We sell upgrade parts for 1/30 scale radio-controlled rock crawlers, and the weak spot on those trucks is the steering. I want a mini metal-cased steering servo that bolts on in place of the one they have. It has to push 1.3 kg at the end of a 10 mm horn on 6 V for a second at a time, and swing 60 degrees in 0.05 s unloaded. It must turn at least 80 degrees each way, with no more than 1 degree of free play at the horn. People will jam a wheel on a rock and keep the stick hard over, so that mustn't cook it.

Room is tight: 17 mm wide, 9 mm thick and 24 mm tall, with only the spline standing above that. Keep it under 8 g without the lead. It runs straight off the receiver at 5 to 6 V and may draw 5.4 W at most. The horns have the usual 25-tooth 3.9 mm spline, a hub about 3 mm deep and an M2 screw. The receiver has three 0.64 mm square pins at 2.54 mm pitch. The truck's bracket holds the servo by one broad face with two M1.6 screws, 6 mm apart in a line parallel to the output shaft. The servo rides on the axle and the receiver on the chassis, so the lead has to follow the suspension. Expect dust and grit, but no swimming. It should be black, and stay black.

We'd sell about 10,000 a year. The work goes to a precision small-parts shop. Two limits to know about: their finest gear hob is module 0.3, and they can't grind bores under a millimetre.

## Design

**What the steering demands**

- Stall: 1.3 kg × 9.81 × 10 mm = 0.127 N m.
- Speed: 60° in 0.05 s is 1200°/s, or 200 rpm.
- Supply: 5.4 W at 6 V is 0.9 A.
- Side load: the horn pushes the spline sideways with 12.7 N while the last gear mesh pushes inside the case.

**1. The motor leaves a narrow window for the ratio**

A 6 × 10 mm coreless motor gives 0.95 mN m at stall on 0.9 A, and 51,000 rpm unloaded. I allow 5% loss in lead and bridge and 62% efficiency in the gears and plain bearings. Torque then needs at least 0.127 / (0.00095 × 0.95 × 0.62) = 227:1. Speed allows at most 51,000 / 200 = 255:1. I choose 251:1.

**2. Two upright columns under one gear deck**

The motor stands in one column. The output shaft runs down the other, with the potentiometer directly on its tail.

- Laying the motor across the case would fit 17 mm, but needs a right-angle crown gear whose backlash changes with axial play.
- A potentiometer beside the shaft would need its own gears, and their play would enter the reading.
- A board standing beside the motor needs 6.05 mm of bore, 0.8 of board, about 1.1 of components and 1.6 of walls. That is 9.55 mm, and 9 is allowed. The board therefore lies across the base.

**3. Four meshes folded back and forth**

Three meshes would need 6.3:1 each. A 9-tooth pinion then drives 57 teeth, which at module 0.2 is 11.4 mm across. Four meshes fit:

| Mesh | Teeth | Module | Centres |
|---|---|---|---|
| Motor to first gear | 9:47 | 0.12 | 3.36 mm |
| First to second | 12:48 | 0.12 | 3.6 mm |
| Second to third | 9:36 | 0.16 | 3.6 mm |
| Third to output | 10:30 | 0.2 | 4 mm |

The first and third gears share one pin. The second stands over the motor on a stub pin, carried by a 0.55 mm bridge above the motor pinion. The chamber is 13.85 × 6.4 mm, and its walls bring the case to 15.2 × 8 mm.

**4. Teeth finer than the hob**

At module 0.3, a wheel that fits 9 mm less two 0.8 mm walls has about 22 teeth. With 9-tooth pinions, four such meshes give only 36:1. The gears are therefore metal injection moulded in 420 stainless steel and hardened, each intermediate wheel in one piece with its pinion. Their bores are too small to grind, so they are reamed before hardening, with the gear held by its teeth.

**5. What stall does to teeth and pins**

The train can give 0.95 × 0.95 × 251 × 0.62 = 140 mN m. On the output gear's 3 mm pitch radius that is 47 N along the teeth, or 52 N square to the 25° flank. The module 0.2 teeth overlap by about 2 mm. I estimate 250 MPa in bending, and about 2,000 MPa of contact pressure on the flanks. The second figure is high. Before release it must be checked against the hardness reached, with wider teeth if that falls short, and wear must be tested.

The 0.8 mm middle pin is held at both ends. As a point load, the last mesh alone bends it by 52 × 4.58 × 1.17 / 5.75 = 48 N mm, or about 960 MPa, and the next mesh adds about a sixth. That calls for hardened bearing steel.

The last mesh has 0.03 mm of backlash. A bore may lie 0.0175 mm off the axis of its teeth, which alone uses 2 × tan 25° × 0.0175 = 0.016 mm. Much less backlash would risk binding.

**6. The output shaft in two bronze bushes**

Gear, spline, stop lug and sensor flat are one piece. A 4 mm bush in the boss takes most of the load: about 38 N from the mesh and 20 N from a horn load at the spline's tip, over 4 × 1.75 mm, is 8 MPa. A 1.4 mm bush in the deck guides the tail. A ball bearing for a 4 mm shaft is about 7 mm across and would nearly fill the 7.4 mm boss. The bush leaves 1.1 mm of wall, and its greased gap should keep grit out. Each bush also takes thrust one way.

**7. Stops that act before the sensor's do**

The lug runs in an arc milled in a land on the deck and stops the shaft at 100° each way. Commanded travel is 90°, and the potentiometer's track covers 105°. At stall the lug carries 0.14 / 0.00215 = 65 N, which raises the lower bush's load to about 37 N.

**8. A case that weighs little and stays black**

The case holds about 1.3 cm³ of metal: 3.5 g in aluminium, nearly 9 g in zinc. Zinc alone breaks the mass limit. Die-cast aluminium anodises unevenly, so the three case pieces are milled from 6061-T6 bar and anodised black.

The case opens at the deck, so the gears can be stacked in view, and at the base, for motor and board. Two M1 × 6 screws hold the gear cover and two M1.2 × 3 the base cover, at opposite pairs of corners. The back has two M1.6 threads 6 mm apart. A shallow groove runs along the right side.

**9. Electronics and a lead that moves**

The board is 13.5 × 6.3 × 0.8 mm. Motor pins and potentiometer legs are soldered straight into it, so no wires run between them. At stall the motor draws about 5.2 W, and scatter in its resistance could carry that past the 5.4 W allowed. The controller must therefore limit the drive at standstill to a share that is measured and stored for each servo, and raise it only as the shaft gains speed; it doesn't do so yet. When the shaft stands still under full drive, the controller cuts the current to a third after one second, which leaves under 1 W of heat in the motor, and lets go after ten.

The three-core lead is coiled to follow the axle. A silicone grommet grips it, and a resin bead bonds its insulation to the board, to keep a pull off the solder; a pull test must show that it does.

**Making**

- Body and covers: milled. The body's gear centres and lands are cut in one clamping, located from the motor's seat.
- Output shaft and three gears: metal injection moulded. The small gears are gated on the axis, where drill and reamer remove the gate. The shaft is ground on journal, tail and flat.
- Bushes: turned phosphor bronze, pressed in, then burnished to size.
- Stub pin: cold headed with its collar, hardened and ground.
- Grommet: moulded silicone. Insulator: die-cut PET film. Board: etched four-layer FR4, its components reflow soldered.
- Bought: motor with pinion, potentiometer, middle pin, shims, screws, lead and plug.

**Assembly and service**

1. Press the small bush and middle pin into the deck, and the boss bush into the gear cover.
2. Draw the lead through base cover and grommet, and solder it to the board.
3. Solder motor and potentiometer to the board in a nest with the body's centres, add the bead, then bond all three in from below.
4. Stack shim, first gear, stub pin, second gear, third gear and shim, with grease.
5. Insert the output shaft at mid travel, fit the gear cover and drive its screws.
6. Run it, and store centre, end points and, once the controller can limit it, the most drive that keeps the draw at stall within 5.4 W, through the board's pads.
7. Stick in the insulator and close the base.

For service, two screws open the train and the gears lift out by hand. The motor is bonded and is not replaceable.

**Check against the brief**

| Target | Verdict |
|---|---|
| 17 × 9 × 24 mm | Met by the case: 15.2 × 8 × 21.45 mm, spline above; the lead bends below the base and, as drawn, needs about 5 mm there, where 24 mm leaves 2.55. The buyer must say whether the truck has that room; if not, the lead must leave at the side |
| Under 8 g without lead | To be weighed: about 7 g estimated |
| 1.3 kg at 10 mm, 6 V | To be tested: 0.14 N m calculated against 0.127, with a cold winding; how far its heating lowers the push within the second must be worked out before release |
| 60° in 0.05 s | Likely missed: 0.049 s from the motor's free speed, before gear friction and run-up, which have only 1 ms left. Before release, the motor needs a faster winding, chosen from a measured run-up; the controller's limit, still to be programmed, must keep its draw at stall to 5.4 W, at which it pushes as hard as now |
| 5.4 W | To be tested: (0.855 + 0.005) A × 6 V = 5.2 W with the present winding. Scatter in the motor's resistance could use up that margin, so it needs the controller's limit, which must be programmed, then tested at stall and in run-up, and in the cold too, where the resistance falls |
| 5 to 6 V | To be tested at 5 V, where push and speed fall by about a sixth |
| 80° each way | Met: 90° |
| 1° of play | Missed: the teeth alone give 0.8°, play in bores and pins brings it to about 1.5°, and a third gear with its bore 0.0175 mm off adds 0.016 mm on a 3 mm radius, or 0.3°, once a turn. Before release, truer bores, thicker teeth in the last mesh and closer fits must take out at least 0.8°, with the parts gauged and paired, and a trial lot must show that they don't bind |
| Horn, plug, bracket | Met: 25-tooth spline 3.25 mm long, M2; 2.54 mm sockets; two M1.6 threads |
| Stick held over | To be tested: it relies on the controller's program, which is not part of this design; the winding's heat over repeated jams must be worked out first |
| Dust and grit | To be tested: close metal joints, no seals |
| Lead follows axle | To be tested for flexing |
| Stays black | To be tested for wear of the anodising |
| 10,000 a year | Not shown: milling time and the moulds' output must be worked out |

None of the changes needed before release is in the model yet: it still has the present motor, bores, teeth and fits, and no drive limit.

Weak spots still open: there is no clutch, so long stalling wears the gears and a hard blow reaches the teeth. The blow must be worked out before release; if the teeth can't take it, a slipping horn is needed. The gear cover's walls are thin: 0.55 mm at the right end, 0.4 mm beside the left screw's notch and 0.3 mm outside the screw holes. The reamed bores may move in hardening, so the first lot must be gauged.

design.py (build123d, millimetres) builds the pieces and their assembly, and ends with product, the parts list, where each made piece names the folder of its shop programs. Its other words: bodies: what moves as one, the first standing still; joins: how the copies of a body hold; joints: a tree, each at 0 in the pose drawn; couples: gears, screws, belts and cables; cables: drawn only; order: each copy with the way it comes from, and how far; show: about six seconds of the product at work; part_of: the larger machine; in_place: wound, tied or threaded where it sits; yearly: how many are made in a year; spec: the ratings, loads, sizes and flows of such a product; drives: what moves each axis; tools: tool points with their payload; tolerances: datums, sizes and fits that matter, by piece.

FILE: design.py
"""Sub-micro aluminium steering servo: coreless motor, four spur meshes, potentiometer feedback."""

import math
from collections import namedtuple

from build123d import *


# The servo's own axes: X across the case, Y toward its back, Z from the base along the shaft.
WIDTH, THICK, CORNER_R = 15.2, 8, 0.5
BASE_SEAM = 1.3  # seam between base cover and body
DECK = 13.8  # seam between body and gear cover
SHOULDER, ROOF, HUMP_TOP, BOSS_TOP, TIP = 17.8, 19.9, 21.1, 21.45, 24.7
BOSS_D, HUMP_D, HUMP_BLEND = 7.4, 4.4, 1.1
ROOF_FROM, ROOF_BLEND = -5.2, 2  # where the roof's sides turn in toward the boss
ROOF_BEVEL, BEVEL_FROM = 0.4, 0.8
EDGE, LEAD_IN = 0.25, 0.15  # broken outer edges; chamfers where pieces go together
FLUTE_D, FLUTE_DEEP, FLUTE_Y, FLUTE_FROM, FLUTE_TO = 2.5, 0.35, 2.05, 0.7, 13.2  # groove along the right side
FLUTE_AT = (WIDTH / 2 + FLUTE_D / 2 - FLUTE_DEEP, FLUTE_Y)

# Two screws at opposite corners hold the base cover, and two at the other corners the gear cover
SCREW_D, SCREW_PITCH, SCREW_L, SCREW_HEAD, SCREW_HIGH, SCREW_CLEAR = 1.2, 0.25, 3, 1.8, 0.65, 1.3
SCREW_INSET, NOTCH_R, NOTCH_DEEP = 1, 1.05, 0.8
SCREWS = [(side * (WIDTH / 2 - SCREW_INSET), -side * (THICK / 2 - SCREW_INSET)) for side in (1, -1)]
SCREW_TAP_DEEP, SCREW_DRILL_DEEP = 3, 3.8
COVER_SCREW_D, COVER_SCREW_L, COVER_SCREW_HEAD, COVER_SCREW_HIGH, COVER_SCREW_CLEAR = 1, 6, 1.5, 0.45, 1.1
COVER_SCREW_INSET, COVER_NOTCH_R = 0.85, 0.85
COVER_SCREWS = [(side * (WIDTH / 2 - COVER_SCREW_INSET), side * (THICK / 2 - COVER_SCREW_INSET)) for side in (1, -1)]
COVER_TAP_DEEP, COVER_DRILL_DEEP = 2.5, 3.2
MOUNT_D, MOUNT_PITCH, MOUNT_TAP_DEEP, MOUNT_DRILL_DEEP = 1.6, 0.35, 2, 2.95
MOUNT_HEIGHTS = (4.5, 10.5)

# Gear train, 251:1; teeth, pins and bushes run in synthetic grease, NLGI 1 with PTFE
# Shift and addendum are in modules. Thinning, in mm, gives the backlash: wide in the two fast meshes, where the output hardly feels it, and close in the two slow ones.
Teeth = namedtuple("Teeth", "module count pressure_angle shift addendum thinning")
FLANK_DEPTH = 0.95  # in modules; below it the root is one full radius
MOTOR_PINION, WHEEL_1 = Teeth(0.12, 9, 20, 0.45, 0.95, 0), Teeth(0.12, 47, 20, -0.45, 1, 0.04)
PINION_1, WHEEL_2 = Teeth(0.12, 12, 20, 0.35, 1, 0.005), Teeth(0.12, 48, 20, -0.35, 0.95, 0.035)
PINION_2, WHEEL_3 = Teeth(0.16, 9, 25, 0.3, 0.95, 0), Teeth(0.16, 36, 25, -0.3, 0.95, 0.025)
PINION_3, OUTPUT_WHEEL = Teeth(0.2, 10, 25, 0.3, 0.95, 0), Teeth(0.2, 30, 25, -0.3, 0.95, 0.03)
OUTPUT_X = -3.6
MIDDLE_X = OUTPUT_X + PINION_3.module * (PINION_3.count + OUTPUT_WHEEL.count) / 2
STUB_X = MIDDLE_X + PINION_2.module * (PINION_2.count + WHEEL_3.count) / 2
MOTOR_X = MIDDLE_X + MOTOR_PINION.module * (MOTOR_PINION.count + WHEEL_1.count) / 2
MOUNT_X = (OUTPUT_X + MOTOR_X) / 2
PRESS, CLOSE, SLIP, RUN = 0.01, 0.01, 0.02, 0.03  # on the diameter: interference; play of what sets the output's backlash; locating and running play
TRUE_TO_TEETH = 0.035  # the zone about the axis of its teeth in which a gear's bore lies
END_PLAY = 0.05
SHIM_BORE, SHIM_D, SHIM_T = 0.9, 1.4, 0.1  # thinner or thicker shims set the end play
FACE_1, FACE_2, FACE_3, OUTPUT_FACE = 0.5, 0.5, 1.1, 2.1  # widths of the wheels
LENGTH_1, LENGTH_2, LENGTH_3, MOTOR_PINION_L = 2.1, 1.9, 3.3, 0.9
BORE_CHAMFER, TOOTH_LEAD = 0.08, 0.1  # lead-ins of the fine bores, and of the pinions' teeth
GEAR_FLOOR, BRIDGE_UNDER, BRIDGE_TOP = 13.55, 14.4, 14.95  # gear 1 lies in a well of the deck; a bridge over the motor pinion carries the stub pin
PIN_D, PIN_L, PIN_Z = 0.8, 7.5, 12.75  # middle pin: pressed home in the deck, and located in the cover
PIN_SEAT_DEEP, PIN_HOLE_DEEP = 1, 1.35  # to the drill's point, in the deck and in the cover
STUB_D, STUB_L, STUB_FOOT, STUB_COLLAR_D, STUB_COLLAR_T = 0.6, 3.15, 0.5, 1.1, 0.15  # pin of gear 2: it stands on its collar, a slip fit in bridge and cover
STUB_HOLE_DEEP = 1.35
GEAR_1_Z = GEAR_FLOOR + SHIM_T + END_PLAY
GEAR_2_Z = BRIDGE_TOP + STUB_COLLAR_T + END_PLAY
GEAR_3_Z = GEAR_1_Z + LENGTH_1 + END_PLAY
MOTOR_PINION_Z, OUTPUT_GEAR_Z = 13.35, 17.1

# Gear chamber, and the two lands on the deck that locate its cover
CHAMBER_R, CHAMBER_END, DOME_END, LOCATE = 3.2, 3.85, -0.4, 0.02  # the ends are the right-hand centres of the chamber and of its taller part
CHAMBER_STEP, CHAMBER_TOP = GEAR_2_Z + LENGTH_2 + END_PLAY, GEAR_3_Z + LENGTH_3 + END_PLAY + SHIM_T
STOP_LAND_TOP, LAND_GAP = 16.9, 1.6  # the lands end so far from the middle pin
WHEEL_1_ROOM, WHEEL_3_ROOM = 2.98, 3.08
TRAVEL, STOP_ANGLE = 90, 100  # each way from centre: commanded, and to the hard stops
LUG_D, LUG_L, LUG_R = 1, 0.85, 2.15
ARC_WIDE, ARC_FLOOR = 1.2, 16.05
ARC_ANGLE = STOP_ANGLE - math.degrees((ARC_WIDE - LUG_D) / 2 / LUG_R)

# Output shaft, in one piece with its gear. It runs in two bronze bushes, each on a shoulder: the upper takes a pull and shuts the boss, the lower takes a push.
SPLINE_D, SPLINE_ROOT, SPLINE_TEETH, SPLINE_LAND, SPLINE_CHAMFER = 3.9, 3.55, 25, 0.07, 0.25  # the 25T 3.9 mm spline of micro servo horns
HORN_D, HORN_PITCH, HORN_TAP_DEEP, HORN_DRILL_DEEP = 2, 0.4, 3.2, 4.4  # ISO metric thread for the horn screw
HORN_ARM = 10  # the radius at which the servo is rated
BUSH_PRESS, BOSS_BUSH_PRESS = 0.02, 0.03  # in a reamed and in a milled seat; both bores are sized again with a burnishing pin once the bushes are in
BOSS_BUSH_BORE, BOSS_BUSH_D, BOSS_BUSH_L, BOSS_HOLE_D = 4, 5.2, 1.75, 4.2
BOSS_BUSH_TOP = OUTPUT_GEAR_Z + OUTPUT_FACE + END_PLAY + BOSS_BUSH_L
BUSH_BORE, BUSH_D, BUSH_L, BUSH_FLANGE_D, BUSH_FLANGE_T, BUSH_RECESS_D = 1.4, 2, 1.8, 2.3, 0.3, 2.4  # its lower end centres the potentiometer
JOURNAL_D, TAIL_D = BOSS_BUSH_BORE - CLOSE, BUSH_BORE - CLOSE
NECK_D, NECK_FILLET, NECK_END = 1.8, 0.25, GEAR_FLOOR + END_PLAY
TAIL_END, TAIL_FLAT, TAIL_FLAT_L = 10, 0.36, 1.65  # the flat fills the potentiometer's D-hole without play

# Motor, potentiometer and board
MOTOR_D, MOTOR_L, MOTOR_Z, MOTOR_BORE, MOTOR_EDGE_R, MOTOR_BORE_R = 6, 10, 12.6, 6.05, 0.6, 0.5
MOTOR_SHAFT, MOTOR_NOSE_D, MOTOR_NOSE_L, MOTOR_CAP_D, MOTOR_CAP_T = 0.6, 2.2, 0.5, 5.4, 0.8
PINION_ROOM_D, NOSE_SEAT_TOP = 2.1, 13.9
POT_D, POT_T, POT_TOP, POT_CORNER_R, POT_PLAY, POT_LEAD = 6, 2.2, 12.1, 1.7, 0.07, 0.3
POT_ROTOR_D, POT_WIPER_D, POT_WALL, POT_HOLE, POT_FLAT = 2.4, 3.4, 0.5, 1.4, 0.35
LEG_D, LEG_END, LEG_HOLE = 0.4, 1.4, 0.6
POT_LEGS = [(OUTPUT_X + 2.1, y) for y in (-1.2, 0, 1.2)]
MOTOR_PINS = [(MOTOR_X + 1.7, y) for y in (-0.9, 0.9)]  # both to one side of the axis, so that the motor fits the board one way only
WALL, BAY_CUT, BAY_R = 0.75, 2, 1.1  # the board's bay; two of its corners are cut off beside the screws
BOARD_Z, BOARD_T, BOARD_PLAY = 1.7, 0.8, 0.1
FLOOR, LIP_WIDE, LIP_TOP = 0.5, 0.4, BOARD_Z - BOARD_PLAY
FILM_L, FILM_W, FILM_T, FILM_R, FILM_X = 9.2, 5.2, 0.1, 1, 0.3

# Lead
CORE_D, CORE_PITCH, CORE_HOLE = 0.95, 1, 0.5
LEAD_X, LEAD_Y = -5.8, -0.4
CORES = [(LEAD_X, LEAD_Y + k * CORE_PITCH) for k in (-1, 0, 1)]  # signal, plus, ground
GROMMET_L, GROMMET_W, FLANGE_L, FLANGE_W, FLANGE_T, GRIP = 4, 2, 4.3, 2.6, 0.5, 0.8  # its slot is narrower than the cores, and grips them
ANCHOR_W, ANCHOR_Z = 1.8, FLOOR + FLANGE_T  # a bead of adhesive bonds the cores' insulation to the board, and takes a pull off the solder joints
RIBBON = [
    (LEAD_X, 0, THICK / 2 - LEAD_Y, 0, 90), (-6.4, -2.6, 4.6, 141, 77), (-8.2, -5.1, 4.6, 218, 75), (-12.3, -7.4, 2.5, 254, 39),
    (-17.1, -6.8, 0.9, 244, 18), (-19.9, -4.4, 2.7, 234, 17), (-19.1, -3.2, 6.8, 238, 18), (-14.9, -5.1, 8.4, 235, 14), (-13, -8.3, 4.7, 235, 24),
    (-15.6, -10.2, 0.9, 268, 14), (-18.6, -10.6, 1, 269, 0), (-20.7, -10.6, 3.8, 262, -4), (-18.8, -11.4, 7.8, 253, -5), (-16.1, -12.7, 7.9, 245, 5), (-14.6, -14.1, 5.7, 256, 15),
    (-16.6, -15.2, 2, 275, 4), (-19.3, -15.8, 1.9, 275, -10), (-21.2, -16.4, 3.9, 263, -13), (-20.1, -17.3, 7.7, 253, -7), (-16.8, -18.7, 8.3, 244, 2), (-15.1, -20.1, 6, 254, 12),
    (-16.8, -21, 2.1, 276, 1), (-19.4, -21.6, 1.7, 282, -12), (-21.3, -22.4, 3, 274, -21), (-21.7, -23.3, 5.1, 263, -22), (-17, -26.2, 8.3, 250, -7), (-12.4, -27.5, 6.7, 246, -23),
]
FAN = 1.4

# JR-type servo plug: three sockets at 2.54 mm for 0.64 mm square pins
PLUG_PITCH, PLUG_W, PLUG_T, PLUG_L, PLUG_BEVEL = 2.54, 7.8, 2.6, 15, 0.45
COLLAR_W, COLLAR_T, COLLAR_L = 8.2, 3, 5.2
CAVITY, CAVITY_L, PIN_WAY, PIN_MOUTH = 1.7, 14, 0.9, 1.6
DIMPLE_D, DIMPLE_DEEP, DIMPLE_AT = 0.9, 0.15, 2.8
WINDOW_W, WINDOW_L, WINDOW_AT = 1.2, 2, 8  # latch windows in the underside
CONTACT, CONTACT_L, CONTACT_BOX_L, CONTACT_SHEET = 1.6, 12, 5, 0.2

SERVO = Location((0, 0, THICK / 2), (-90, 0, 0))
PLUG = Location((-8.9, -28.4, 5.45), (-62, -69, -2.5))
UP, DOWN = (Align.CENTER, Align.CENTER, Align.MIN), (Align.CENTER, Align.CENTER, Align.MAX)


def polar(radius, degrees):
    return radius * math.cos(math.radians(degrees)), radius * math.sin(math.radians(degrees))


def case_outline():
    with BuildSketch() as outline:
        RectangleRounded(WIDTH, THICK, CORNER_R)
    return outline.sketch


def bay_outline(inset=0.0, radius=BAY_R):
    """The board's bay, or what lies inset within it."""
    x, y = WIDTH / 2 - WALL - inset, THICK / 2 - WALL - inset
    cut = BAY_CUT - inset * (2 - math.sqrt(2))
    with BuildSketch() as outline:
        Polygon((-x, -y), (x - cut, -y), (x, cut - y), (x, y), (cut - x, y), (-x, y - cut), align=None)
        fillet(outline.vertices(), radius)
    return outline.sketch


def pot_outline(grow=0.0):
    """Round at the back and squarer in front, so that the potentiometer cannot turn in its well."""
    r = POT_D / 2 + grow
    with BuildSketch() as outline:
        with BuildLine():
            ThreePointArc((r, 0), (0, r), (-r, 0))
            FilletPolyline((-r, 0), (-r, -r), (r, -r), (r, 0), radius=POT_CORNER_R + grow)
        make_face()
    return outline.sketch


def chamber_outline(grow=0.0, end=CHAMBER_END):
    with BuildSketch() as outline:
        with Locations(((OUTPUT_X + end) / 2, 0)):
            SlotCenterToCenter(end - OUTPUT_X, 2 * (CHAMBER_R + grow))
    return outline.sketch


def stop_arc():
    """The arc in which the output gear's lug runs."""
    with BuildSketch() as outline:
        SlotArc(Edge.make_three_point_arc(*((OUTPUT_X + x, y) for x, y in (polar(LUG_R, 180 + a) for a in (-ARC_ANGLE, 0, ARC_ANGLE)))), ARC_WIDE)
    return outline.sketch


def roof_outline():
    """Full width on the right; on the left it closes round the boss."""
    r, reach = BOSS_D / 2, Vector(ROOF_FROM - OUTPUT_X, THICK / 2)
    x, y = polar(r, math.degrees(math.atan2(reach.Y, reach.X) + math.acos(r / reach.length)))
    with BuildSketch() as outline:
        with BuildLine():
            ThreePointArc((OUTPUT_X + x, y), (OUTPUT_X - r, 0), (OUTPUT_X + x, -y))
            Polyline((OUTPUT_X + x, -y), (ROOF_FROM, -THICK / 2), (WIDTH / 2, -THICK / 2), (WIDTH / 2, THICK / 2), (ROOF_FROM, THICK / 2), (OUTPUT_X + x, y))
        make_face()
        fillet(outline.vertices().filter_by_position(Axis.X, ROOF_FROM - 0.01, ROOF_FROM + 0.01), ROOF_BLEND)
        fillet(outline.vertices().group_by(Axis.X)[-1], CORNER_R)
    return outline.sketch


def hump_outline():
    with BuildSketch() as outline:
        with Locations((OUTPUT_X, 0)):
            Circle(BOSS_D / 2)
        with Locations((MIDDLE_X, 0)):
            Circle(HUMP_D / 2)
        fillet([v for v in outline.vertices() if abs(v.Y) > 1], HUMP_BLEND)
    return outline.sketch


def notch_outline(screws, radius):
    """Room for the screws' heads, open to both sides of their corners."""
    with BuildSketch() as outline:
        with Locations(*[(x + math.copysign(radius, x), y + math.copysign(radius, y)) for x, y in screws]):
            RectangleRounded(4 * radius, 4 * radius, radius)
    return outline.sketch


def flatted(diameter, flat):
    """A round with one flat, which faces -X at that distance from the axis."""
    with BuildSketch() as outline:
        Circle(diameter / 2)
        split(bisect_by=Plane.YZ.offset(-flat))
    return outline.sketch


def tip_radius(teeth):
    return teeth.module * (teeth.count / 2 + teeth.shift + teeth.addendum)


def gear_outline(teeth):
    """Involute spur teeth with fully rounded roots, the first on +X."""
    m, z, pressure_angle, shift, _, thinning = teeth
    alpha, pitch, tip = math.radians(pressure_angle), m * z / 2, tip_radius(teeth)
    base, foot = pitch * math.cos(alpha), pitch - m * (FLANK_DEPTH - shift)
    space = m * (math.pi / 2 - 2 * shift * math.tan(alpha)) + thinning

    def roll(radius):
        return math.acos(min(base / radius, 1))

    def half_gap(radius):
        return space / (2 * pitch) - math.tan(alpha) + alpha + math.tan(roll(radius)) - roll(radius)

    def point(radius, side):
        return polar(radius, side * math.degrees(half_gap(radius)))

    start, lean = max(base, foot), half_gap(foot) + roll(foot)
    radii = [start + (tip + 0.05 * m - start) * (k / 5) ** 1.5 for k in range(6)]
    root = point(foot, 1)[0] - point(foot, 1)[1] * (1 - math.sin(lean)) / math.cos(lean)
    with BuildSketch() as gap:
        with BuildLine():
            for side in (1, -1):
                Spline(*[point(r, side) for r in radii])
                if foot < base:
                    Line(point(foot, side), point(base, side))
            ThreePointArc(point(foot, 1), (root, 0), point(foot, -1))
            Polyline(point(radii[-1], 1), (tip + m, 0), point(radii[-1], -1))
        make_face()
    with BuildSketch() as outline:
        Circle(tip)
        with PolarLocations(0, z, start_angle=180 / z):
            add(gap.sketch, mode=Mode.SUBTRACT)
    return outline.sketch


def end_chamfer(radius, top, size):
    """The ring that is cut from the upper end of teeth, so that they slide into mesh."""
    with BuildPart() as ring:
        with BuildSketch(Plane.XZ):
            Polygon((radius - size, top), (radius + size, top), (radius + size, top - 2 * size), align=None)
        revolve(axis=Axis.Z)
    return ring.part


def spline_outline():
    """Straight-sided serrations, the first on +X."""
    step, land = 360 / SPLINE_TEETH, math.degrees(SPLINE_LAND / SPLINE_D)
    corners = [(SPLINE_ROOT, land - step / 2), (SPLINE_D, -land), (SPLINE_D, land), (SPLINE_ROOT, step / 2 - land)]
    with BuildSketch() as outline:
        Polygon(*[polar(d / 2, k * step + a) for k in range(SPLINE_TEETH) for d, a in corners], align=None)
    return outline.sketch


def drilled(diameter, depth, thread=None, thread_deep=0, lead=0.0):
    """A blind hole from the origin along -Z, as deep as the drill's 118 degree point; a thread or a lead-in widens its mouth."""
    r = diameter / 2
    mouth = [(thread / 2, 0), (thread / 2, -thread_deep), (r, -thread_deep)] if thread else [(r + lead, 0), (r, -lead)]
    with BuildPart() as hole:
        with BuildSketch(Plane.XZ):
            Polygon((0, 0), *mouth, (r, r / math.tan(math.radians(59)) - depth), (0, -depth), align=None)
        revolve(axis=Axis.Z)
    return hole.part


def motor_bore():
    with BuildPart() as bore:
        Cylinder(MOTOR_BORE / 2, MOTOR_Z, align=UP)
        fillet(bore.edges().group_by(Axis.Z)[-1], MOTOR_BORE_R)
        Cylinder(MOTOR_NOSE_D / 2, NOSE_SEAT_TOP, align=UP)
        Cylinder(PINION_ROOM_D / 2, BRIDGE_UNDER, align=UP)
    return bore.part


def make_body():
    with BuildPart() as body:
        extrude(Pos(Z=BASE_SEAM) * case_outline(), DECK - BASE_SEAM)
        # Lands: they centre the gear cover; the tall one carries the end stops, the low one bridges the motor pinion
        extrude(Pos(Z=DECK) * chamber_outline(-LOCATE), STOP_LAND_TOP - DECK)
        with Locations((MIDDLE_X, 0, BRIDGE_TOP)):
            Box(WIDTH, THICK, STOP_LAND_TOP, align=(Align.MIN, Align.CENTER, Align.MIN), mode=Mode.SUBTRACT)
        chamfer([e for z in (STOP_LAND_TOP, BRIDGE_TOP) for e in body.edges().filter_by_position(Axis.Z, z - 0.01, z + 0.01) if abs(e.center().X - MIDDLE_X) > 0.01], LEAD_IN)
        with Locations((MIDDLE_X, 0, DECK)):
            Box(2 * LAND_GAP, THICK, STOP_LAND_TOP, align=UP, mode=Mode.SUBTRACT)
        for radius, z in ((WHEEL_1_ROOM, GEAR_FLOOR), (WHEEL_3_ROOM, GEAR_2_Z)):
            with Locations((MIDDLE_X, 0, z)):
                Cylinder(radius, STOP_LAND_TOP, align=UP, mode=Mode.SUBTRACT)
        extrude(Pos(Z=ARC_FLOOR) * stop_arc(), STOP_LAND_TOP, mode=Mode.SUBTRACT)
        # From the base: the board's bay, the potentiometer's well and the motor's bore
        extrude(bay_outline(), BOARD_Z + BOARD_T, mode=Mode.SUBTRACT)
        chamfer(body.faces().sort_by(Axis.Z)[0].inner_wires()[0].edges(), BORE_CHAMFER)
        extrude(Pos(OUTPUT_X) * pot_outline(POT_PLAY), POT_TOP, mode=Mode.SUBTRACT)
        with Locations((MOTOR_X, 0)):
            add(motor_bore(), mode=Mode.SUBTRACT)
        # Seats of the bush and the two gear pins
        with Locations((OUTPUT_X, 0, GEAR_FLOOR - BUSH_FLANGE_T)):
            Cylinder(BUSH_RECESS_D / 2, STOP_LAND_TOP, align=UP, mode=Mode.SUBTRACT)
            Hole(BUSH_D / 2)
        with Locations((MIDDLE_X, 0, GEAR_FLOOR)):
            add(drilled(PIN_D - PRESS, PIN_SEAT_DEEP, lead=END_PLAY), mode=Mode.SUBTRACT)
        with Locations((STUB_X, 0, BRIDGE_TOP)):
            add(drilled(STUB_D + CLOSE, BRIDGE_TOP - NOSE_SEAT_TOP, lead=END_PLAY), mode=Mode.SUBTRACT)
        with Locations(*[Location((x, y, BASE_SEAM), (180, 0, 0)) for x, y in SCREWS]):
            add(drilled(SCREW_D - SCREW_PITCH, SCREW_DRILL_DEEP, SCREW_D, SCREW_TAP_DEEP), mode=Mode.SUBTRACT)
        with Locations(*[(x, y, DECK) for x, y in COVER_SCREWS]):
            add(drilled(COVER_SCREW_D - SCREW_PITCH, COVER_DRILL_DEEP, COVER_SCREW_D, COVER_TAP_DEEP), mode=Mode.SUBTRACT)
        with Locations(FLUTE_AT):
            Cylinder(FLUTE_D / 2, FLUTE_TO, align=UP, mode=Mode.SUBTRACT)
        with Locations(*[Location((MOUNT_X, THICK / 2, z), (-90, 0, 0)) for z in MOUNT_HEIGHTS]):
            add(drilled(MOUNT_D - MOUNT_PITCH, MOUNT_DRILL_DEEP, MOUNT_D, MOUNT_TAP_DEEP), mode=Mode.SUBTRACT)
    return body.part


def make_gear_cover():
    with BuildPart() as cover:
        extrude(Pos(Z=SHOULDER) * roof_outline(), ROOF - SHOULDER)
        split(bisect_by=Plane.YZ.offset(BEVEL_FROM))
        chamfer([e for e in cover.edges().group_by(Axis.Z)[-1] if e.center().X > BEVEL_FROM + 0.01], ROOF_BEVEL)
        extrude(Pos(Z=SHOULDER) * split(roof_outline(), Plane.YZ.offset(BEVEL_FROM), Keep.BOTTOM, mode=Mode.PRIVATE), ROOF - SHOULDER)
        with Locations(*[(BEVEL_FROM, side * (THICK / 2 + EDGE), ROOF - ROOF_BEVEL - EDGE) for side in (1, -1)]):
            Cone(0, 1, 1, align=UP, mode=Mode.SUBTRACT)  # the bevel runs out beside the hump
        extrude(Pos(Z=DECK) * case_outline(), SHOULDER - DECK)
        extrude(Pos(Z=ROOF) * hump_outline(), HUMP_TOP - ROOF)
        with Locations((OUTPUT_X, 0, HUMP_TOP)):
            Cylinder(BOSS_D / 2, BOSS_TOP - HUMP_TOP, align=UP)
        chamfer(cover.edges().group_by(Axis.Z)[-1], LEAD_IN)
        extrude(Pos(Z=SHOULDER) * notch_outline(COVER_SCREWS, COVER_NOTCH_R), BOSS_TOP, mode=Mode.SUBTRACT)
        # Gear chamber, taller over the last mesh
        extrude(chamber_outline(), CHAMBER_STEP, mode=Mode.SUBTRACT)
        extrude(chamber_outline(end=DOME_END), CHAMBER_TOP, mode=Mode.SUBTRACT)
        chamfer(cover.faces().sort_by(Axis.Z)[0].inner_wires()[0].edges(), LEAD_IN)
        with Locations((OUTPUT_X, 0)):
            Cylinder(BOSS_BUSH_D / 2, BOSS_BUSH_TOP, align=UP, mode=Mode.SUBTRACT)
            Cylinder(BOSS_HOLE_D / 2, BOSS_TOP, align=UP, mode=Mode.SUBTRACT)
        with Locations((OUTPUT_X, 0, CHAMBER_TOP)):
            Cone(BOSS_BUSH_D / 2 + LEAD_IN, BOSS_BUSH_D / 2, LEAD_IN, align=UP, mode=Mode.SUBTRACT)
        with Locations(Location((MIDDLE_X, 0, CHAMBER_TOP), (180, 0, 0))):
            add(drilled(PIN_D + CLOSE, PIN_HOLE_DEEP, lead=LEAD_IN), mode=Mode.SUBTRACT)
        with Locations(Location((STUB_X, 0, CHAMBER_STEP), (180, 0, 0))):
            add(drilled(STUB_D + CLOSE, STUB_HOLE_DEEP, lead=LEAD_IN), mode=Mode.SUBTRACT)
        with Locations(*COVER_SCREWS):
            Hole(COVER_SCREW_CLEAR / 2)
    return cover.part


def make_base_cover():
    with BuildPart() as cover:
        extrude(case_outline(), BASE_SEAM)
        chamfer(cover.edges().group_by(Axis.Z)[0], EDGE)
        extrude(Pos(Z=BASE_SEAM) * bay_outline(LOCATE), LIP_TOP - BASE_SEAM)  # the lip enters the body, and stops just short of the board
        extrude(Pos(Z=FLOOR) * bay_outline(LIP_WIDE), BOARD_Z, mode=Mode.SUBTRACT)
        with BuildSketch(Plane.XY.offset(FLOOR)), Locations((LEAD_X, LEAD_Y)):
            SlotOverall(FLANGE_L, FLANGE_W, rotation=90)
        extrude(amount=BOARD_Z, mode=Mode.SUBTRACT)
        with BuildSketch(), Locations((LEAD_X, LEAD_Y)):
            SlotOverall(GROMMET_L, GROMMET_W, rotation=90)
        extrude(amount=FLOOR, mode=Mode.SUBTRACT)
        extrude(notch_outline(SCREWS, NOTCH_R), NOTCH_DEEP, mode=Mode.SUBTRACT)
        with Locations(*SCREWS):
            Hole(SCREW_CLEAR / 2)
        with Locations((*FLUTE_AT, FLUTE_FROM)):
            Cylinder(FLUTE_D / 2, BASE_SEAM, align=UP, mode=Mode.SUBTRACT)
    return cover.part


def compound_gear(wheel, face, pinion, length, bore):
    """Wheel and pinion in one piece. It is metal injection moulded, as the shop's finest hob is module 0.3,
    and its bore is reamed before vacuum hardening, as the shop grinds none so fine"""
    with BuildPart() as gear:
        extrude(Pos(Z=face) * gear_outline(pinion), length - face)
        add(end_chamfer(tip_radius(pinion), length, TOOTH_LEAD), mode=Mode.SUBTRACT)
        extrude(gear_outline(wheel), face)
        Hole(bore / 2)
        Cone(bore / 2 + BORE_CHAMFER, bore / 2, BORE_CHAMFER, align=UP, mode=Mode.SUBTRACT)
    return gear.part


def make_gear_1(stock=0.0):
    return compound_gear(WHEEL_1, FACE_1, PINION_1, LENGTH_1, PIN_D + RUN - 2 * stock)


def make_gear_2(stock=0.0):
    return compound_gear(WHEEL_2, FACE_2, PINION_2, LENGTH_2, STUB_D + CLOSE - 2 * stock)


def make_gear_3(stock=0.0):
    return compound_gear(WHEEL_3, FACE_3, PINION_3, LENGTH_3, PIN_D + CLOSE - 2 * stock)


def make_output_shaft(stock=0.0):
    """Spline, journal, gear, stop lug and the potentiometer's flat in one piece; moulded like the other gears"""
    with BuildPart() as shaft:
        extrude(Pos(Z=TAIL_END) * flatted(TAIL_D + 2 * stock, TAIL_FLAT + stock), TAIL_FLAT_L)
        chamfer(shaft.edges().group_by(Axis.Z)[0], LEAD_IN + stock)
        with Locations((0, 0, NECK_END)):
            Cylinder(TAIL_D / 2 + stock, NECK_END - TAIL_END - TAIL_FLAT_L, align=DOWN)
            Cylinder(NECK_D / 2, OUTPUT_GEAR_Z - NECK_END, align=UP)
        with Locations((0, 0, OUTPUT_GEAR_Z)):
            Cylinder(JOURNAL_D / 2 + stock, BOSS_TOP - OUTPUT_GEAR_Z, align=UP)
        fillet(shaft.edges().filter_by_position(Axis.Z, OUTPUT_GEAR_Z - 0.01, OUTPUT_GEAR_Z + 0.01).sort_by(SortBy.LENGTH)[0], NECK_FILLET)
        extrude(Pos(Z=OUTPUT_GEAR_Z) * gear_outline(OUTPUT_WHEEL), OUTPUT_FACE)
        with Locations((-LUG_R, 0, OUTPUT_GEAR_Z)):
            Cylinder(LUG_D / 2, LUG_L, align=DOWN)  # stop lug
        extrude(Pos(Z=BOSS_TOP) * spline_outline(), TIP - BOSS_TOP)
        add(end_chamfer(SPLINE_D / 2, TIP, SPLINE_CHAMFER), mode=Mode.SUBTRACT)
        if not stock:
            with Locations((0, 0, TIP)):
                add(drilled(HORN_D - HORN_PITCH, HORN_DRILL_DEEP, HORN_D, HORN_TAP_DEEP), mode=Mode.SUBTRACT)
    return shaft.part


def plain_bush(bore, outside, length, lead):
    """It is pressed in with its upper end first; the shaft enters from z = 0."""
    with BuildPart() as bush:
        Cylinder(outside / 2, length, align=UP)
        chamfer(bush.edges().group_by(Axis.Z)[-1], lead)
        Hole(bore / 2)
        Cone(bore / 2 + lead, bore / 2, lead, align=UP, mode=Mode.SUBTRACT)
    return bush.part


def make_boss_bush():
    return plain_bush(BOSS_BUSH_BORE, BOSS_BUSH_D + BOSS_BUSH_PRESS, BOSS_BUSH_L, LEAD_IN)


def make_bush():
    with BuildPart() as bush:
        Cylinder(BUSH_FLANGE_D / 2, BUSH_FLANGE_T, align=UP)
        Hole(BUSH_D / 2)
        add(plain_bush(BUSH_BORE, BUSH_D + BUSH_PRESS, BUSH_L, BORE_CHAMFER))
    return bush.part


def make_stub_pin():
    with BuildPart() as pin:
        with Locations((0, 0, -STUB_FOOT)):
            Cylinder(STUB_D / 2, STUB_FOOT + STUB_L, align=UP)
        chamfer(pin.edges().filter_by(GeomType.CIRCLE), BORE_CHAMFER)
        Cylinder(STUB_COLLAR_D / 2, STUB_COLLAR_T, align=UP)
    return pin.part


def make_board():
    with BuildPart() as board:
        extrude(bay_outline(BOARD_PLAY), BOARD_T)
        with Locations(*POT_LEGS, *MOTOR_PINS):
            Hole(LEG_HOLE / 2)
        with Locations(*CORES):
            Hole(CORE_HOLE / 2)
    return board.part


def make_insulator():
    with BuildPart() as film:
        with BuildSketch():
            RectangleRounded(FILM_L, FILM_W, FILM_R)
        extrude(amount=FILM_T)
    return film.part


def make_grommet():
    with BuildPart() as grommet:
        with BuildSketch():
            SlotOverall(GROMMET_L, GROMMET_W, rotation=90)
        extrude(amount=FLOOR)
        with BuildSketch(Plane.XY.offset(FLOOR)):
            SlotOverall(FLANGE_L, FLANGE_W, rotation=90)
        extrude(amount=FLANGE_T)
        with BuildSketch():
            SlotCenterToCenter(2 * CORE_PITCH, GRIP, rotation=90)
        extrude(amount=FLOOR + FLANGE_T, mode=Mode.SUBTRACT)
    return grommet.part


# Bought pieces
def make_middle_pin():
    with BuildPart() as pin:
        Cylinder(PIN_D / 2, PIN_L, align=UP)
        chamfer(pin.edges().filter_by(GeomType.CIRCLE), BORE_CHAMFER)
    return pin.part


def make_shim():
    with BuildPart() as shim:
        Cylinder(SHIM_D / 2, SHIM_T, align=UP)
        Hole(SHIM_BORE / 2)
    return shim.part


def pan_screw(d, length, head, high):
    with BuildPart() as screw:
        Cylinder(head / 2, high, align=UP)
        fillet(screw.edges().group_by(Axis.Z)[-1], high / 3)
        with Locations((0, 0, high)), PolarLocations(0, 2, angular_range=180):
            Box(0.6 * head, SCREW_PITCH, 0.6 * high, align=DOWN, mode=Mode.SUBTRACT)  # cross recess
        Cylinder(d / 2, length, align=DOWN)
        chamfer(screw.edges().group_by(Axis.Z)[0], LEAD_IN)
    return screw.part


def make_case_screw():
    return pan_screw(SCREW_D, SCREW_L, SCREW_HEAD, SCREW_HIGH)


def make_cover_screw():
    return pan_screw(COVER_SCREW_D, COVER_SCREW_L, COVER_SCREW_HEAD, COVER_SCREW_HIGH)


def make_lead_anchor():
    with BuildPart() as anchor:
        with BuildSketch():
            SlotOverall(GROMMET_L, ANCHOR_W, rotation=90)
            SlotCenterToCenter(2 * CORE_PITCH, CORE_D, rotation=90, mode=Mode.SUBTRACT)
        extrude(amount=BOARD_Z - ANCHOR_Z)
    return anchor.part


def make_motor_pinion():
    with BuildPart() as pinion:
        extrude(gear_outline(MOTOR_PINION), MOTOR_PINION_L)
        add(end_chamfer(tip_radius(MOTOR_PINION), MOTOR_PINION_L, TOOTH_LEAD), mode=Mode.SUBTRACT)
        Hole(MOTOR_SHAFT / 2)
    return pinion.part


def make_motor_can():
    with BuildPart() as can:
        Cylinder(MOTOR_D / 2, MOTOR_L, align=DOWN)
        fillet(can.edges().group_by(Axis.Z)[-1], MOTOR_EDGE_R)
        Cylinder((MOTOR_NOSE_D - CLOSE) / 2, MOTOR_NOSE_L, align=UP)
        chamfer(can.edges().group_by(Axis.Z)[-1], LEAD_IN)
        with Locations((0, 0, MOTOR_NOSE_L)):
            Cylinder((MOTOR_SHAFT + RUN) / 2, MOTOR_L - MOTOR_CAP_T, align=DOWN, mode=Mode.SUBTRACT)
        with Locations((0, 0, -MOTOR_L)):
            Cylinder(MOTOR_CAP_D / 2, MOTOR_CAP_T, align=UP, mode=Mode.SUBTRACT)
    return can.part


def make_motor_brush_cap():
    with BuildPart() as cap:
        Cylinder(MOTOR_CAP_D / 2, MOTOR_CAP_T, align=UP)
    return cap.part


def make_motor_terminal():
    with BuildPart() as terminal:
        Cylinder(LEG_D / 2, MOTOR_Z - MOTOR_L - LEG_END, align=UP)
    return terminal.part


def make_motor_rotor():
    with BuildPart() as rotor:
        Cylinder(MOTOR_SHAFT / 2, MOTOR_PINION_Z + MOTOR_PINION_L - MOTOR_Z, align=UP)
        chamfer(rotor.edges().group_by(Axis.Z)[-1], BORE_CHAMFER)
        Cylinder(MOTOR_SHAFT / 2, MOTOR_L - MOTOR_CAP_T - MOTOR_NOSE_L - END_PLAY, align=DOWN)
    return rotor.part


def make_pot_body():
    pilot = (BUSH_D + BUSH_PRESS + SLIP) / 2
    with BuildPart() as pot:
        extrude(pot_outline(), POT_T)
        chamfer(pot.edges().group_by(Axis.Z)[-1], POT_LEAD)
        Hole(pilot)
        with Locations((0, 0, POT_T)):
            Cone(pilot, pilot + BORE_CHAMFER, BORE_CHAMFER, align=DOWN, mode=Mode.SUBTRACT)
        Cylinder(POT_ROTOR_D / 2 + RUN, POT_WALL, align=UP, mode=Mode.SUBTRACT)
        with Locations((0, 0, POT_T / 2)):
            Cylinder(POT_WIPER_D / 2 + RUN, POT_T - 2 * POT_WALL, mode=Mode.SUBTRACT)
    return pot.part


def make_pot_rotor():
    with BuildPart() as rotor:
        Cylinder(POT_ROTOR_D / 2, POT_T / 2, align=UP)
        with Locations((0, 0, POT_T / 2)):
            Cylinder(POT_WIPER_D / 2, POT_T - 2 * (POT_WALL + END_PLAY))
        extrude(flatted(POT_HOLE, POT_FLAT), POT_T, mode=Mode.SUBTRACT)
        chamfer(rotor.faces().sort_by(Axis.Z)[-1].inner_wires()[0].edges(), POT_LEAD)
    return rotor.part


def make_pot_leg():
    with BuildPart() as leg:
        Cylinder(LEG_D / 2, POT_TOP - POT_T - LEG_END, align=UP)
    return leg.part


def make_plug_housing():
    """The wires enter at z = 0; -Y is the bevelled side, which keys the plug."""
    with BuildPart() as plug:
        Box(PLUG_W, PLUG_T, PLUG_L, align=DOWN)
        chamfer(plug.edges().filter_by(Axis.Z).group_by(Axis.Y)[0], PLUG_BEVEL)
        chamfer(plug.edges().group_by(Axis.Z)[0], LEAD_IN)
        Box(COLLAR_W, COLLAR_T, COLLAR_L, align=DOWN)
        with Locations(Location((0, -COLLAR_T / 2, -DIMPLE_AT), (90, 0, 0))):
            Cylinder(DIMPLE_D / 2, DIMPLE_DEEP, align=DOWN, mode=Mode.SUBTRACT)
        with GridLocations(PLUG_PITCH, 0, 3, 1):
            Box(CAVITY, CAVITY, CAVITY_L, align=DOWN, mode=Mode.SUBTRACT)
            Box(PIN_WAY, PIN_WAY, PLUG_L, align=DOWN, mode=Mode.SUBTRACT)
            with Locations((0, PLUG_T / 2, -WINDOW_AT)):
                Box(WINDOW_W, PLUG_T / 2, WINDOW_L, mode=Mode.SUBTRACT)
        with BuildSketch(Plane.XY.offset(-PLUG_L)), GridLocations(PLUG_PITCH, 0, 3, 1):
            Rectangle(PIN_MOUTH, PIN_MOUTH)
        extrude(amount=PIN_MOUTH / 3, taper=35, mode=Mode.SUBTRACT)
    return plug.part


def make_plug_contact():
    with BuildPart() as contact:
        Box(CONTACT, CONTACT, CONTACT_L, align=UP)
        Box(CONTACT - 4 * CONTACT_SHEET, CONTACT - 4 * CONTACT_SHEET, CONTACT_BOX_L, align=UP, mode=Mode.SUBTRACT)
        with Locations((0, CONTACT_SHEET, CONTACT_BOX_L)):
            Box(CONTACT, CONTACT, WINDOW_L, align=UP, mode=Mode.SUBTRACT)
        with Locations((0, 0, CONTACT_L)):
            Hole(CORE_D / 2, CONTACT_L / 4)
    return contact.part


def meshed(wheel, wheel_angle, pinion, bearing):
    """The angle at which a pinion's teeth stand in the gaps of its wheel; bearing is its direction from the wheel."""
    return bearing + 180 + (180 + (bearing - wheel_angle) * wheel.count) / pinion.count


def on_axis(x, z, angle=0.0):
    return SERVO * Location((x, 0, z), angle)


def spot(frame, x, y, z):
    return list((frame * Pos(x, y, z)).position)


def core_way(k):
    """Points and directions of one core from its pad to its contact: k is 1 for signal, 0 for plus and -1 for ground."""
    points = []
    for x, y, z, heading, slope in RIBBON:
        flat, rise = polar(k * CORE_PITCH * (FAN if len(points) == len(RIBBON) - 1 else 1), slope)
        points.append(Vector(x, y, z) + Vector(*polar(flat, heading), rise))
    leaves, enters = -SERVO.z_axis.direction, -PLUG.z_axis.direction
    way = Edge.make_spline([*points, Vector(spot(PLUG, -k * PLUG_PITCH, 0, 0))], [leaves, enters], scale=False)
    steps = 3 * len(RIBBON)
    return [["case", spot(SERVO, *CORES[1 - k], BOARD_Z), list(leaves)],
            *[["case", list(way @ (i / steps)), list(way % (i / steps))] for i in range(steps + 1)],
            ["case", spot(PLUG, -k * PLUG_PITCH, 0, CONTACT_L * 3 / 4 - CAVITY_L), list(enters)]]

ANGLE_3 = meshed(OUTPUT_WHEEL, 0, PINION_3, 0)
ANGLE_2 = meshed(WHEEL_3, ANGLE_3, PINION_2, 0)
ANGLE_1 = meshed(WHEEL_2, ANGLE_2, PINION_1, 180)
ANGLE_MOTOR = meshed(WHEEL_1, ANGLE_1, MOTOR_PINION, 0)

if __name__ == "__main__":
    shim, screw, cover_screw = make_shim(), make_case_screw(), make_cover_screw()
    terminal, leg, contact = make_motor_terminal(), make_pot_leg(), make_plug_contact()
    assembly = Compound(children=[
        SERVO * make_body(),  # Body-1
        SERVO * make_gear_cover(),  # Gear cover-1
        SERVO * make_base_cover(),  # Base cover-1
        *[SERVO * Location((x, y, NOTCH_DEEP), (180, 0, 0)) * screw for x, y in SCREWS],  # Case screw
        *[SERVO * Pos(x, y, SHOULDER) * cover_screw for x, y in COVER_SCREWS],  # Cover screw
        on_axis(OUTPUT_X, 0) * make_output_shaft(),  # Output shaft-1
        on_axis(OUTPUT_X, BOSS_BUSH_TOP - BOSS_BUSH_L) * make_boss_bush(),  # Boss bush-1
        on_axis(OUTPUT_X, GEAR_FLOOR) * Rot(X=180) * make_bush(),  # Bush-1
        on_axis(MIDDLE_X, GEAR_3_Z, ANGLE_3) * make_gear_3(),  # Third gear-1
        on_axis(STUB_X, GEAR_2_Z, ANGLE_2) * make_gear_2(),  # Second gear-1
        on_axis(MIDDLE_X, GEAR_1_Z, ANGLE_1) * make_gear_1(),  # First gear-1
        on_axis(MOTOR_X, MOTOR_PINION_Z, ANGLE_MOTOR) * make_motor_pinion(),  # Motor pinion-1
        on_axis(MIDDLE_X, PIN_Z) * make_middle_pin(),  # Middle pin-1
        on_axis(STUB_X, BRIDGE_TOP) * make_stub_pin(),  # Stub pin-1
        *[on_axis(MIDDLE_X, z) * shim for z in (GEAR_FLOOR, CHAMBER_TOP - SHIM_T)],  # Shim
        on_axis(MOTOR_X, MOTOR_Z) * make_motor_can(),  # Motor can-1
        on_axis(MOTOR_X, MOTOR_Z) * make_motor_rotor(),  # Motor rotor-1
        on_axis(MOTOR_X, MOTOR_Z - MOTOR_L) * make_motor_brush_cap(),  # Motor brush cap-1
        *[SERVO * Pos(x, y, LEG_END) * terminal for x, y in MOTOR_PINS],  # Motor terminal
        on_axis(OUTPUT_X, POT_TOP - POT_T) * make_pot_body(),  # Potentiometer body-1
        on_axis(OUTPUT_X, POT_TOP - POT_T) * make_pot_rotor(),  # Potentiometer rotor-1
        *[SERVO * Pos(x, y, LEG_END) * leg for x, y in POT_LEGS],  # Potentiometer leg
        SERVO * Pos(Z=BOARD_Z) * make_board(),  # Board-1
        SERVO * Pos(FILM_X, 0, FLOOR) * make_insulator(),  # Insulator-1
        SERVO * Pos(LEAD_X, LEAD_Y) * make_grommet(),  # Grommet-1
        SERVO * Pos(LEAD_X, LEAD_Y, ANCHOR_Z) * make_lead_anchor(),  # Lead anchor-1
        PLUG * make_plug_housing(),  # Plug housing-1
        *[PLUG * Pos(k * PLUG_PITCH, 0, -CAVITY_L) * contact for k in (-1, 0, 1)],  # Plug contact
    ])

MOTOR = "coreless DC motor 6 x 10 with hardened 9-tooth module 0.12 pinion fitted, solder pins, 6 V, 51000 rpm, stall 0.95 mN m at 0.9 A"
POT = "servo potentiometer 6 mm, 5k linear, 210 deg, hollow D rotor 1.4, three legs"
LEAD = "JR servo plug, 3 sockets at 2.54 mm, 3 A, crimped on a coiled 30 AWG lead"
ALUMINIUM = {"material": "aluminium 6061-T6", "finish": "black anodised"}
GEAR_STEEL = {"material": "stainless steel 420", "finish": "steel"}
SHAFT_WAY, BASE_WAY = [0, 1, 0], [0, -1, 0]
MOTOR_PARTS = ["Motor can-1", "Motor rotor-1", "Motor pinion-1", "Motor brush cap-1", "Motor terminal-1", "Motor terminal-2"]
POT_PARTS = ["Potentiometer body-1", "Potentiometer rotor-1", "Potentiometer leg-1", "Potentiometer leg-2", "Potentiometer leg-3"]


def from_base(*copies, travel=25):
    return {"put": list(copies), "from": BASE_WAY, "travel": travel}


def from_top(*copies, travel=15):
    return {"put": list(copies), "from": SHAFT_WAY, "travel": travel}


def hinge(name, x, z, **more):
    return {"name": name, "type": "hinge", "on": "case", "moves": name, "at": spot(SERVO, x, 0, z), "axis": SHAFT_WAY, **more}


def thread(d, pitch, start, end, male=False):
    return {"male": male, "d": d, "pitch": pitch, "from": list(start), "to": list(end)}


def held(diameter, z, x=0, **bands):
    """A round feature whose size or place is held closer than its process usually does."""
    return {"at": [x, 0, z], "d": diameter, **bands}


product = {
    "name": "Sub-micro aluminium steering servo",
    "yearly": 10000,
    "part_of": "radio-controlled model crawler",
    "pieces": {
        "Body": {"folder": "body", **ALUMINIUM, "threads": [
            *[thread(SCREW_D, SCREW_PITCH, (x, y, BASE_SEAM), (x, y, BASE_SEAM + SCREW_TAP_DEEP)) for x, y in SCREWS],
            *[thread(COVER_SCREW_D, SCREW_PITCH, (x, y, DECK), (x, y, DECK - COVER_TAP_DEEP)) for x, y in COVER_SCREWS]]},
        "Gear cover": {"folder": "gear_cover", **ALUMINIUM},
        "Base cover": {"folder": "base_cover", **ALUMINIUM},
        "Output shaft": {"folder": "output_shaft", **GEAR_STEEL},
        "Third gear": {"folder": "third_gear", **GEAR_STEEL},
        "Second gear": {"folder": "second_gear", **GEAR_STEEL},
        "First gear": {"folder": "first_gear", **GEAR_STEEL},
        "Stub pin": {"folder": "stub_pin", **GEAR_STEEL},
        "Boss bush": {"folder": "boss_bush", "material": "phosphor bronze", "finish": "bronze"},
        "Bush": {"folder": "bush", "material": "phosphor bronze", "finish": "bronze"},
        "Board": {"folder": "board", "material": "FR4", "finish": "green"},
        "Insulator": {"folder": "insulator", "material": "PET", "finish": "#c8861e plastic"},
        "Grommet": {"folder": "grommet", "material": "silicone", "finish": "black rubber"},
        "Case screw": {"bought": "cross-recess pan head micro screw M1.2 x 3, head 1.8, with locking patch", "material": "steel", "finish": "blackened steel", "grams": 0.035,
                       "threads": [thread(SCREW_D, SCREW_PITCH, (0, 0, 0), (0, 0, -SCREW_L), male=True)]},
        "Cover screw": {"bought": "cross-recess pan head micro screw M1 x 6, head 1.5, with locking patch", "material": "steel", "finish": "blackened steel", "grams": 0.035,
                        "threads": [thread(COVER_SCREW_D, SCREW_PITCH, (0, 0, 0), (0, 0, -COVER_SCREW_L), male=True)]},
        "Middle pin": {"bought": "hardened and ground micro shaft 0.8 h3 x 7.5", "material": "bearing steel 100Cr6", "finish": "steel", "grams": 0.03},
        "Shim": {"bought": "shim washer 0.9 x 1.4 x 0.1", "material": "stainless steel 304", "finish": "stainless steel"},
        "Lead anchor": {"bought": "light-curing acrylic resin for tacking wires, one bead", "material": "acrylic", "finish": "clear"},
        "Motor can": {"bought": MOTOR, "material": "steel, nickel plated", "finish": "nickel", "grams": 1.15},
        "Motor rotor": {"bought": MOTOR, "material": "stainless steel", "finish": "steel", "grams": 0.023},  # the shaft alone; the winding is weighed with the can
        "Motor pinion": {"bought": MOTOR, "material": "hardened steel", "finish": "steel"},
        "Motor brush cap": {"bought": MOTOR, "material": "PBT-GF30", "finish": "blue plastic", "grams": 0.03},
        "Motor terminal": {"bought": MOTOR, "material": "brass C260", "finish": "tin"},
        "Potentiometer body": {"bought": POT, "material": "PBT-GF30", "finish": "green plastic", "grams": 0.11},
        "Potentiometer rotor": {"bought": POT, "material": "acetal (POM)", "finish": "white plastic", "grams": 0.02},
        "Potentiometer leg": {"bought": POT, "material": "brass C260", "finish": "tin", "grams": 0.01},
        "Plug housing": {"bought": LEAD, "material": "PA6", "finish": "black plastic", "grams": 0.22},
        "Plug contact": {"bought": LEAD, "material": "phosphor bronze", "finish": "gold", "grams": 0.07},
    },
    # Each gear is held by its teeth while its bore is reamed, and is rolled against a master. The boss bush keeps its press at both ends of its bands.
    "tolerances": {
        "First gear": {"features": [held(PIN_D + RUN, LENGTH_1 / 2, position=TRUE_TO_TEETH)]},
        "Second gear": {"features": [held(STUB_D + CLOSE, LENGTH_2 / 2, position=TRUE_TO_TEETH)]},
        "Third gear": {"features": [held(PIN_D + CLOSE, LENGTH_3 / 2, position=TRUE_TO_TEETH)]},
        "Gear cover": {"features": [held(BOSS_BUSH_D, BOSS_BUSH_TOP - BOSS_BUSH_L / 2, OUTPUT_X, size="H7")]},
        "Boss bush": {"features": [held(BOSS_BUSH_D + BOSS_BUSH_PRESS, BOSS_BUSH_L / 2, size="h7")]},
    },
    "bodies": {
        "case": ["Body-1"],
        "output": ["Output shaft-1", "Potentiometer rotor-1"],
        "third gear": ["Third gear-1"],
        "second gear": ["Second gear-1"],
        "first gear": ["First gear-1"],
        "rotor": ["Motor rotor-1", "Motor pinion-1"],
    },
    "joins": [
        ["Boss bush-1", "Gear cover-1", "press"],
        ["Bush-1", "Body-1", "press"],
        ["Middle pin-1", "Body-1", "press"],
        ["Motor can-1", "Body-1", "glue"],
        ["Potentiometer body-1", "Body-1", "glue"],
        ["Insulator-1", "Base cover-1", "glue"],
        ["Lead anchor-1", "Board-1", "glue"],
        *[[pin, "Board-1", "solder"] for pin in MOTOR_PARTS[-2:] + POT_PARTS[-3:]],
    ],
    "joints": [
        hinge("output", OUTPUT_X, OUTPUT_GEAR_Z, range=[-TRAVEL, TRAVEL]),
        hinge("third gear", MIDDLE_X, GEAR_3_Z),
        hinge("second gear", STUB_X, GEAR_2_Z),
        hinge("first gear", MIDDLE_X, GEAR_1_Z),
        hinge("rotor", MOTOR_X, MOTOR_Z),
    ],
    "couples": [
        {"follows": "third gear", "drive": "output", "ratio": -OUTPUT_WHEEL.count / PINION_3.count, "between": ["Third gear-1", "Output shaft-1"]},
        {"follows": "second gear", "drive": "third gear", "ratio": -WHEEL_3.count / PINION_2.count, "between": ["Second gear-1", "Third gear-1"]},
        {"follows": "first gear", "drive": "second gear", "ratio": -WHEEL_2.count / PINION_1.count, "between": ["First gear-1", "Second gear-1"]},
        {"follows": "rotor", "drive": "first gear", "ratio": -WHEEL_1.count / MOTOR_PINION.count, "between": ["Motor pinion-1", "First gear-1"]},
    ],
    # 0.95 mN m, less 5% in lead and bridge, x 251 x 62% (teeth, pins and bushes at a friction of 0.17) gives 0.14 N m at stall; 51000 rpm / 251 gives 60 degrees in 0.05 s
    "drives": [{"joint": "output", "by": ["Motor can-1", "Motor rotor-1"], "rated": 0.042, "peak": 0.138, "speed": 1200, "brake": False}],
    "tools": [{"on": "Output shaft-1", "at": spot(SERVO, OUTPUT_X + HORN_ARM, 0, TIP), "payload_kg": 1.3}],
    # Rails: 5 to 6 V, 0.9 A at stall, from the receiver through the plus and ground cores to J1; 3.3 V, 5 mA, from the regulator U2.
    # Motor: bridge Q1 to Q4 (1.7 A lasting), its two pins soldered in the board. Q5 and Q6 lock each high side out while its low side is on; both low sides on brake the motor.
    # Potentiometer: on 3.3 V, its wiper read by U1, its three legs soldered in the board.
    # Command: the signal core, through R1 to U1. There is no holding brake and no stop button: without supply or pulses the bridge is off.
    # U1 comes programmed, and its program is not part of this design. It keeps one low side on and chops the other leg's high side at 100 kHz, so the motor's current freewheels;
    # it brakes before it reverses, and changes the low sides only after PWM has been low for 1 us.
    # When the wiper stands still under full drive, it falls to a third of the current after one second (0.8 W in the motor), and lets go after ten until the command changes.
    "cables": [{"d": CORE_D, "finish": "black plastic", "through": core_way(k)} for k in (1, 0, -1)],
    "order": [
        {"put": ["Body-1"]},
        from_top("Bush-1"),
        from_top("Middle pin-1"),
        # Motor and potentiometer are soldered to the board in a nest that has the body's centres, the potentiometer at mid track; the three are then bonded in as one
        {"group": "drive unit", "steps": [{"put": ["Board-1"]}, from_top(*MOTOR_PARTS, travel=5), from_top(*POT_PARTS, travel=5), {"put": ["Lead anchor-1"], "in_place": "poured"}]},
        from_base("@drive unit"),
        # The train is stacked on the open deck, with grease in every bore and on all teeth; each piece lifts off again by hand
        from_top("Shim-1"),
        from_top("First gear-1"),
        from_top("Stub pin-1"),
        from_top("Second gear-1"),
        from_top("Third gear-1"),
        from_top("Shim-2"),
        from_top("Output shaft-1"),
        {"group": "cover", "steps": [{"put": ["Gear cover-1"]}, from_base("Boss bush-1", travel=10)]},
        from_top("@cover"),
        from_top("Cover screw-1", "Cover screw-2"),
        # The servo now runs: centre and end points are measured and stored through the pads TP1 to TP3 on the board's open side
        {"group": "base", "steps": [{"put": ["Base cover-1"]}, from_top("Insulator-1", travel=5), from_top("Grommet-1", travel=5)]},
        from_base("@base", travel=6),
        from_base("Case screw-1", "Case screw-2", travel=6),
        {"put": ["Plug housing-1", "Plug contact-1", "Plug contact-2", "Plug contact-3"], "from": [0, 0, 1], "travel": 15},
    ],
    "show": [
        {"move": {"output": 35}, "seconds": 0.8},
        {"move": {"output": -35}, "seconds": 1.2},
        {"move": {"output": TRAVEL}, "seconds": 1.4},
        {"move": {"output": -TRAVEL}, "seconds": 1.8},
        {"move": {"output": 0}, "seconds": 1},
    ],
    "spec": {"grams": 7, "volts": 6, "watts": 5.4, "loads": [{"joint": "output", "newton_metres": 0.127}]},
}
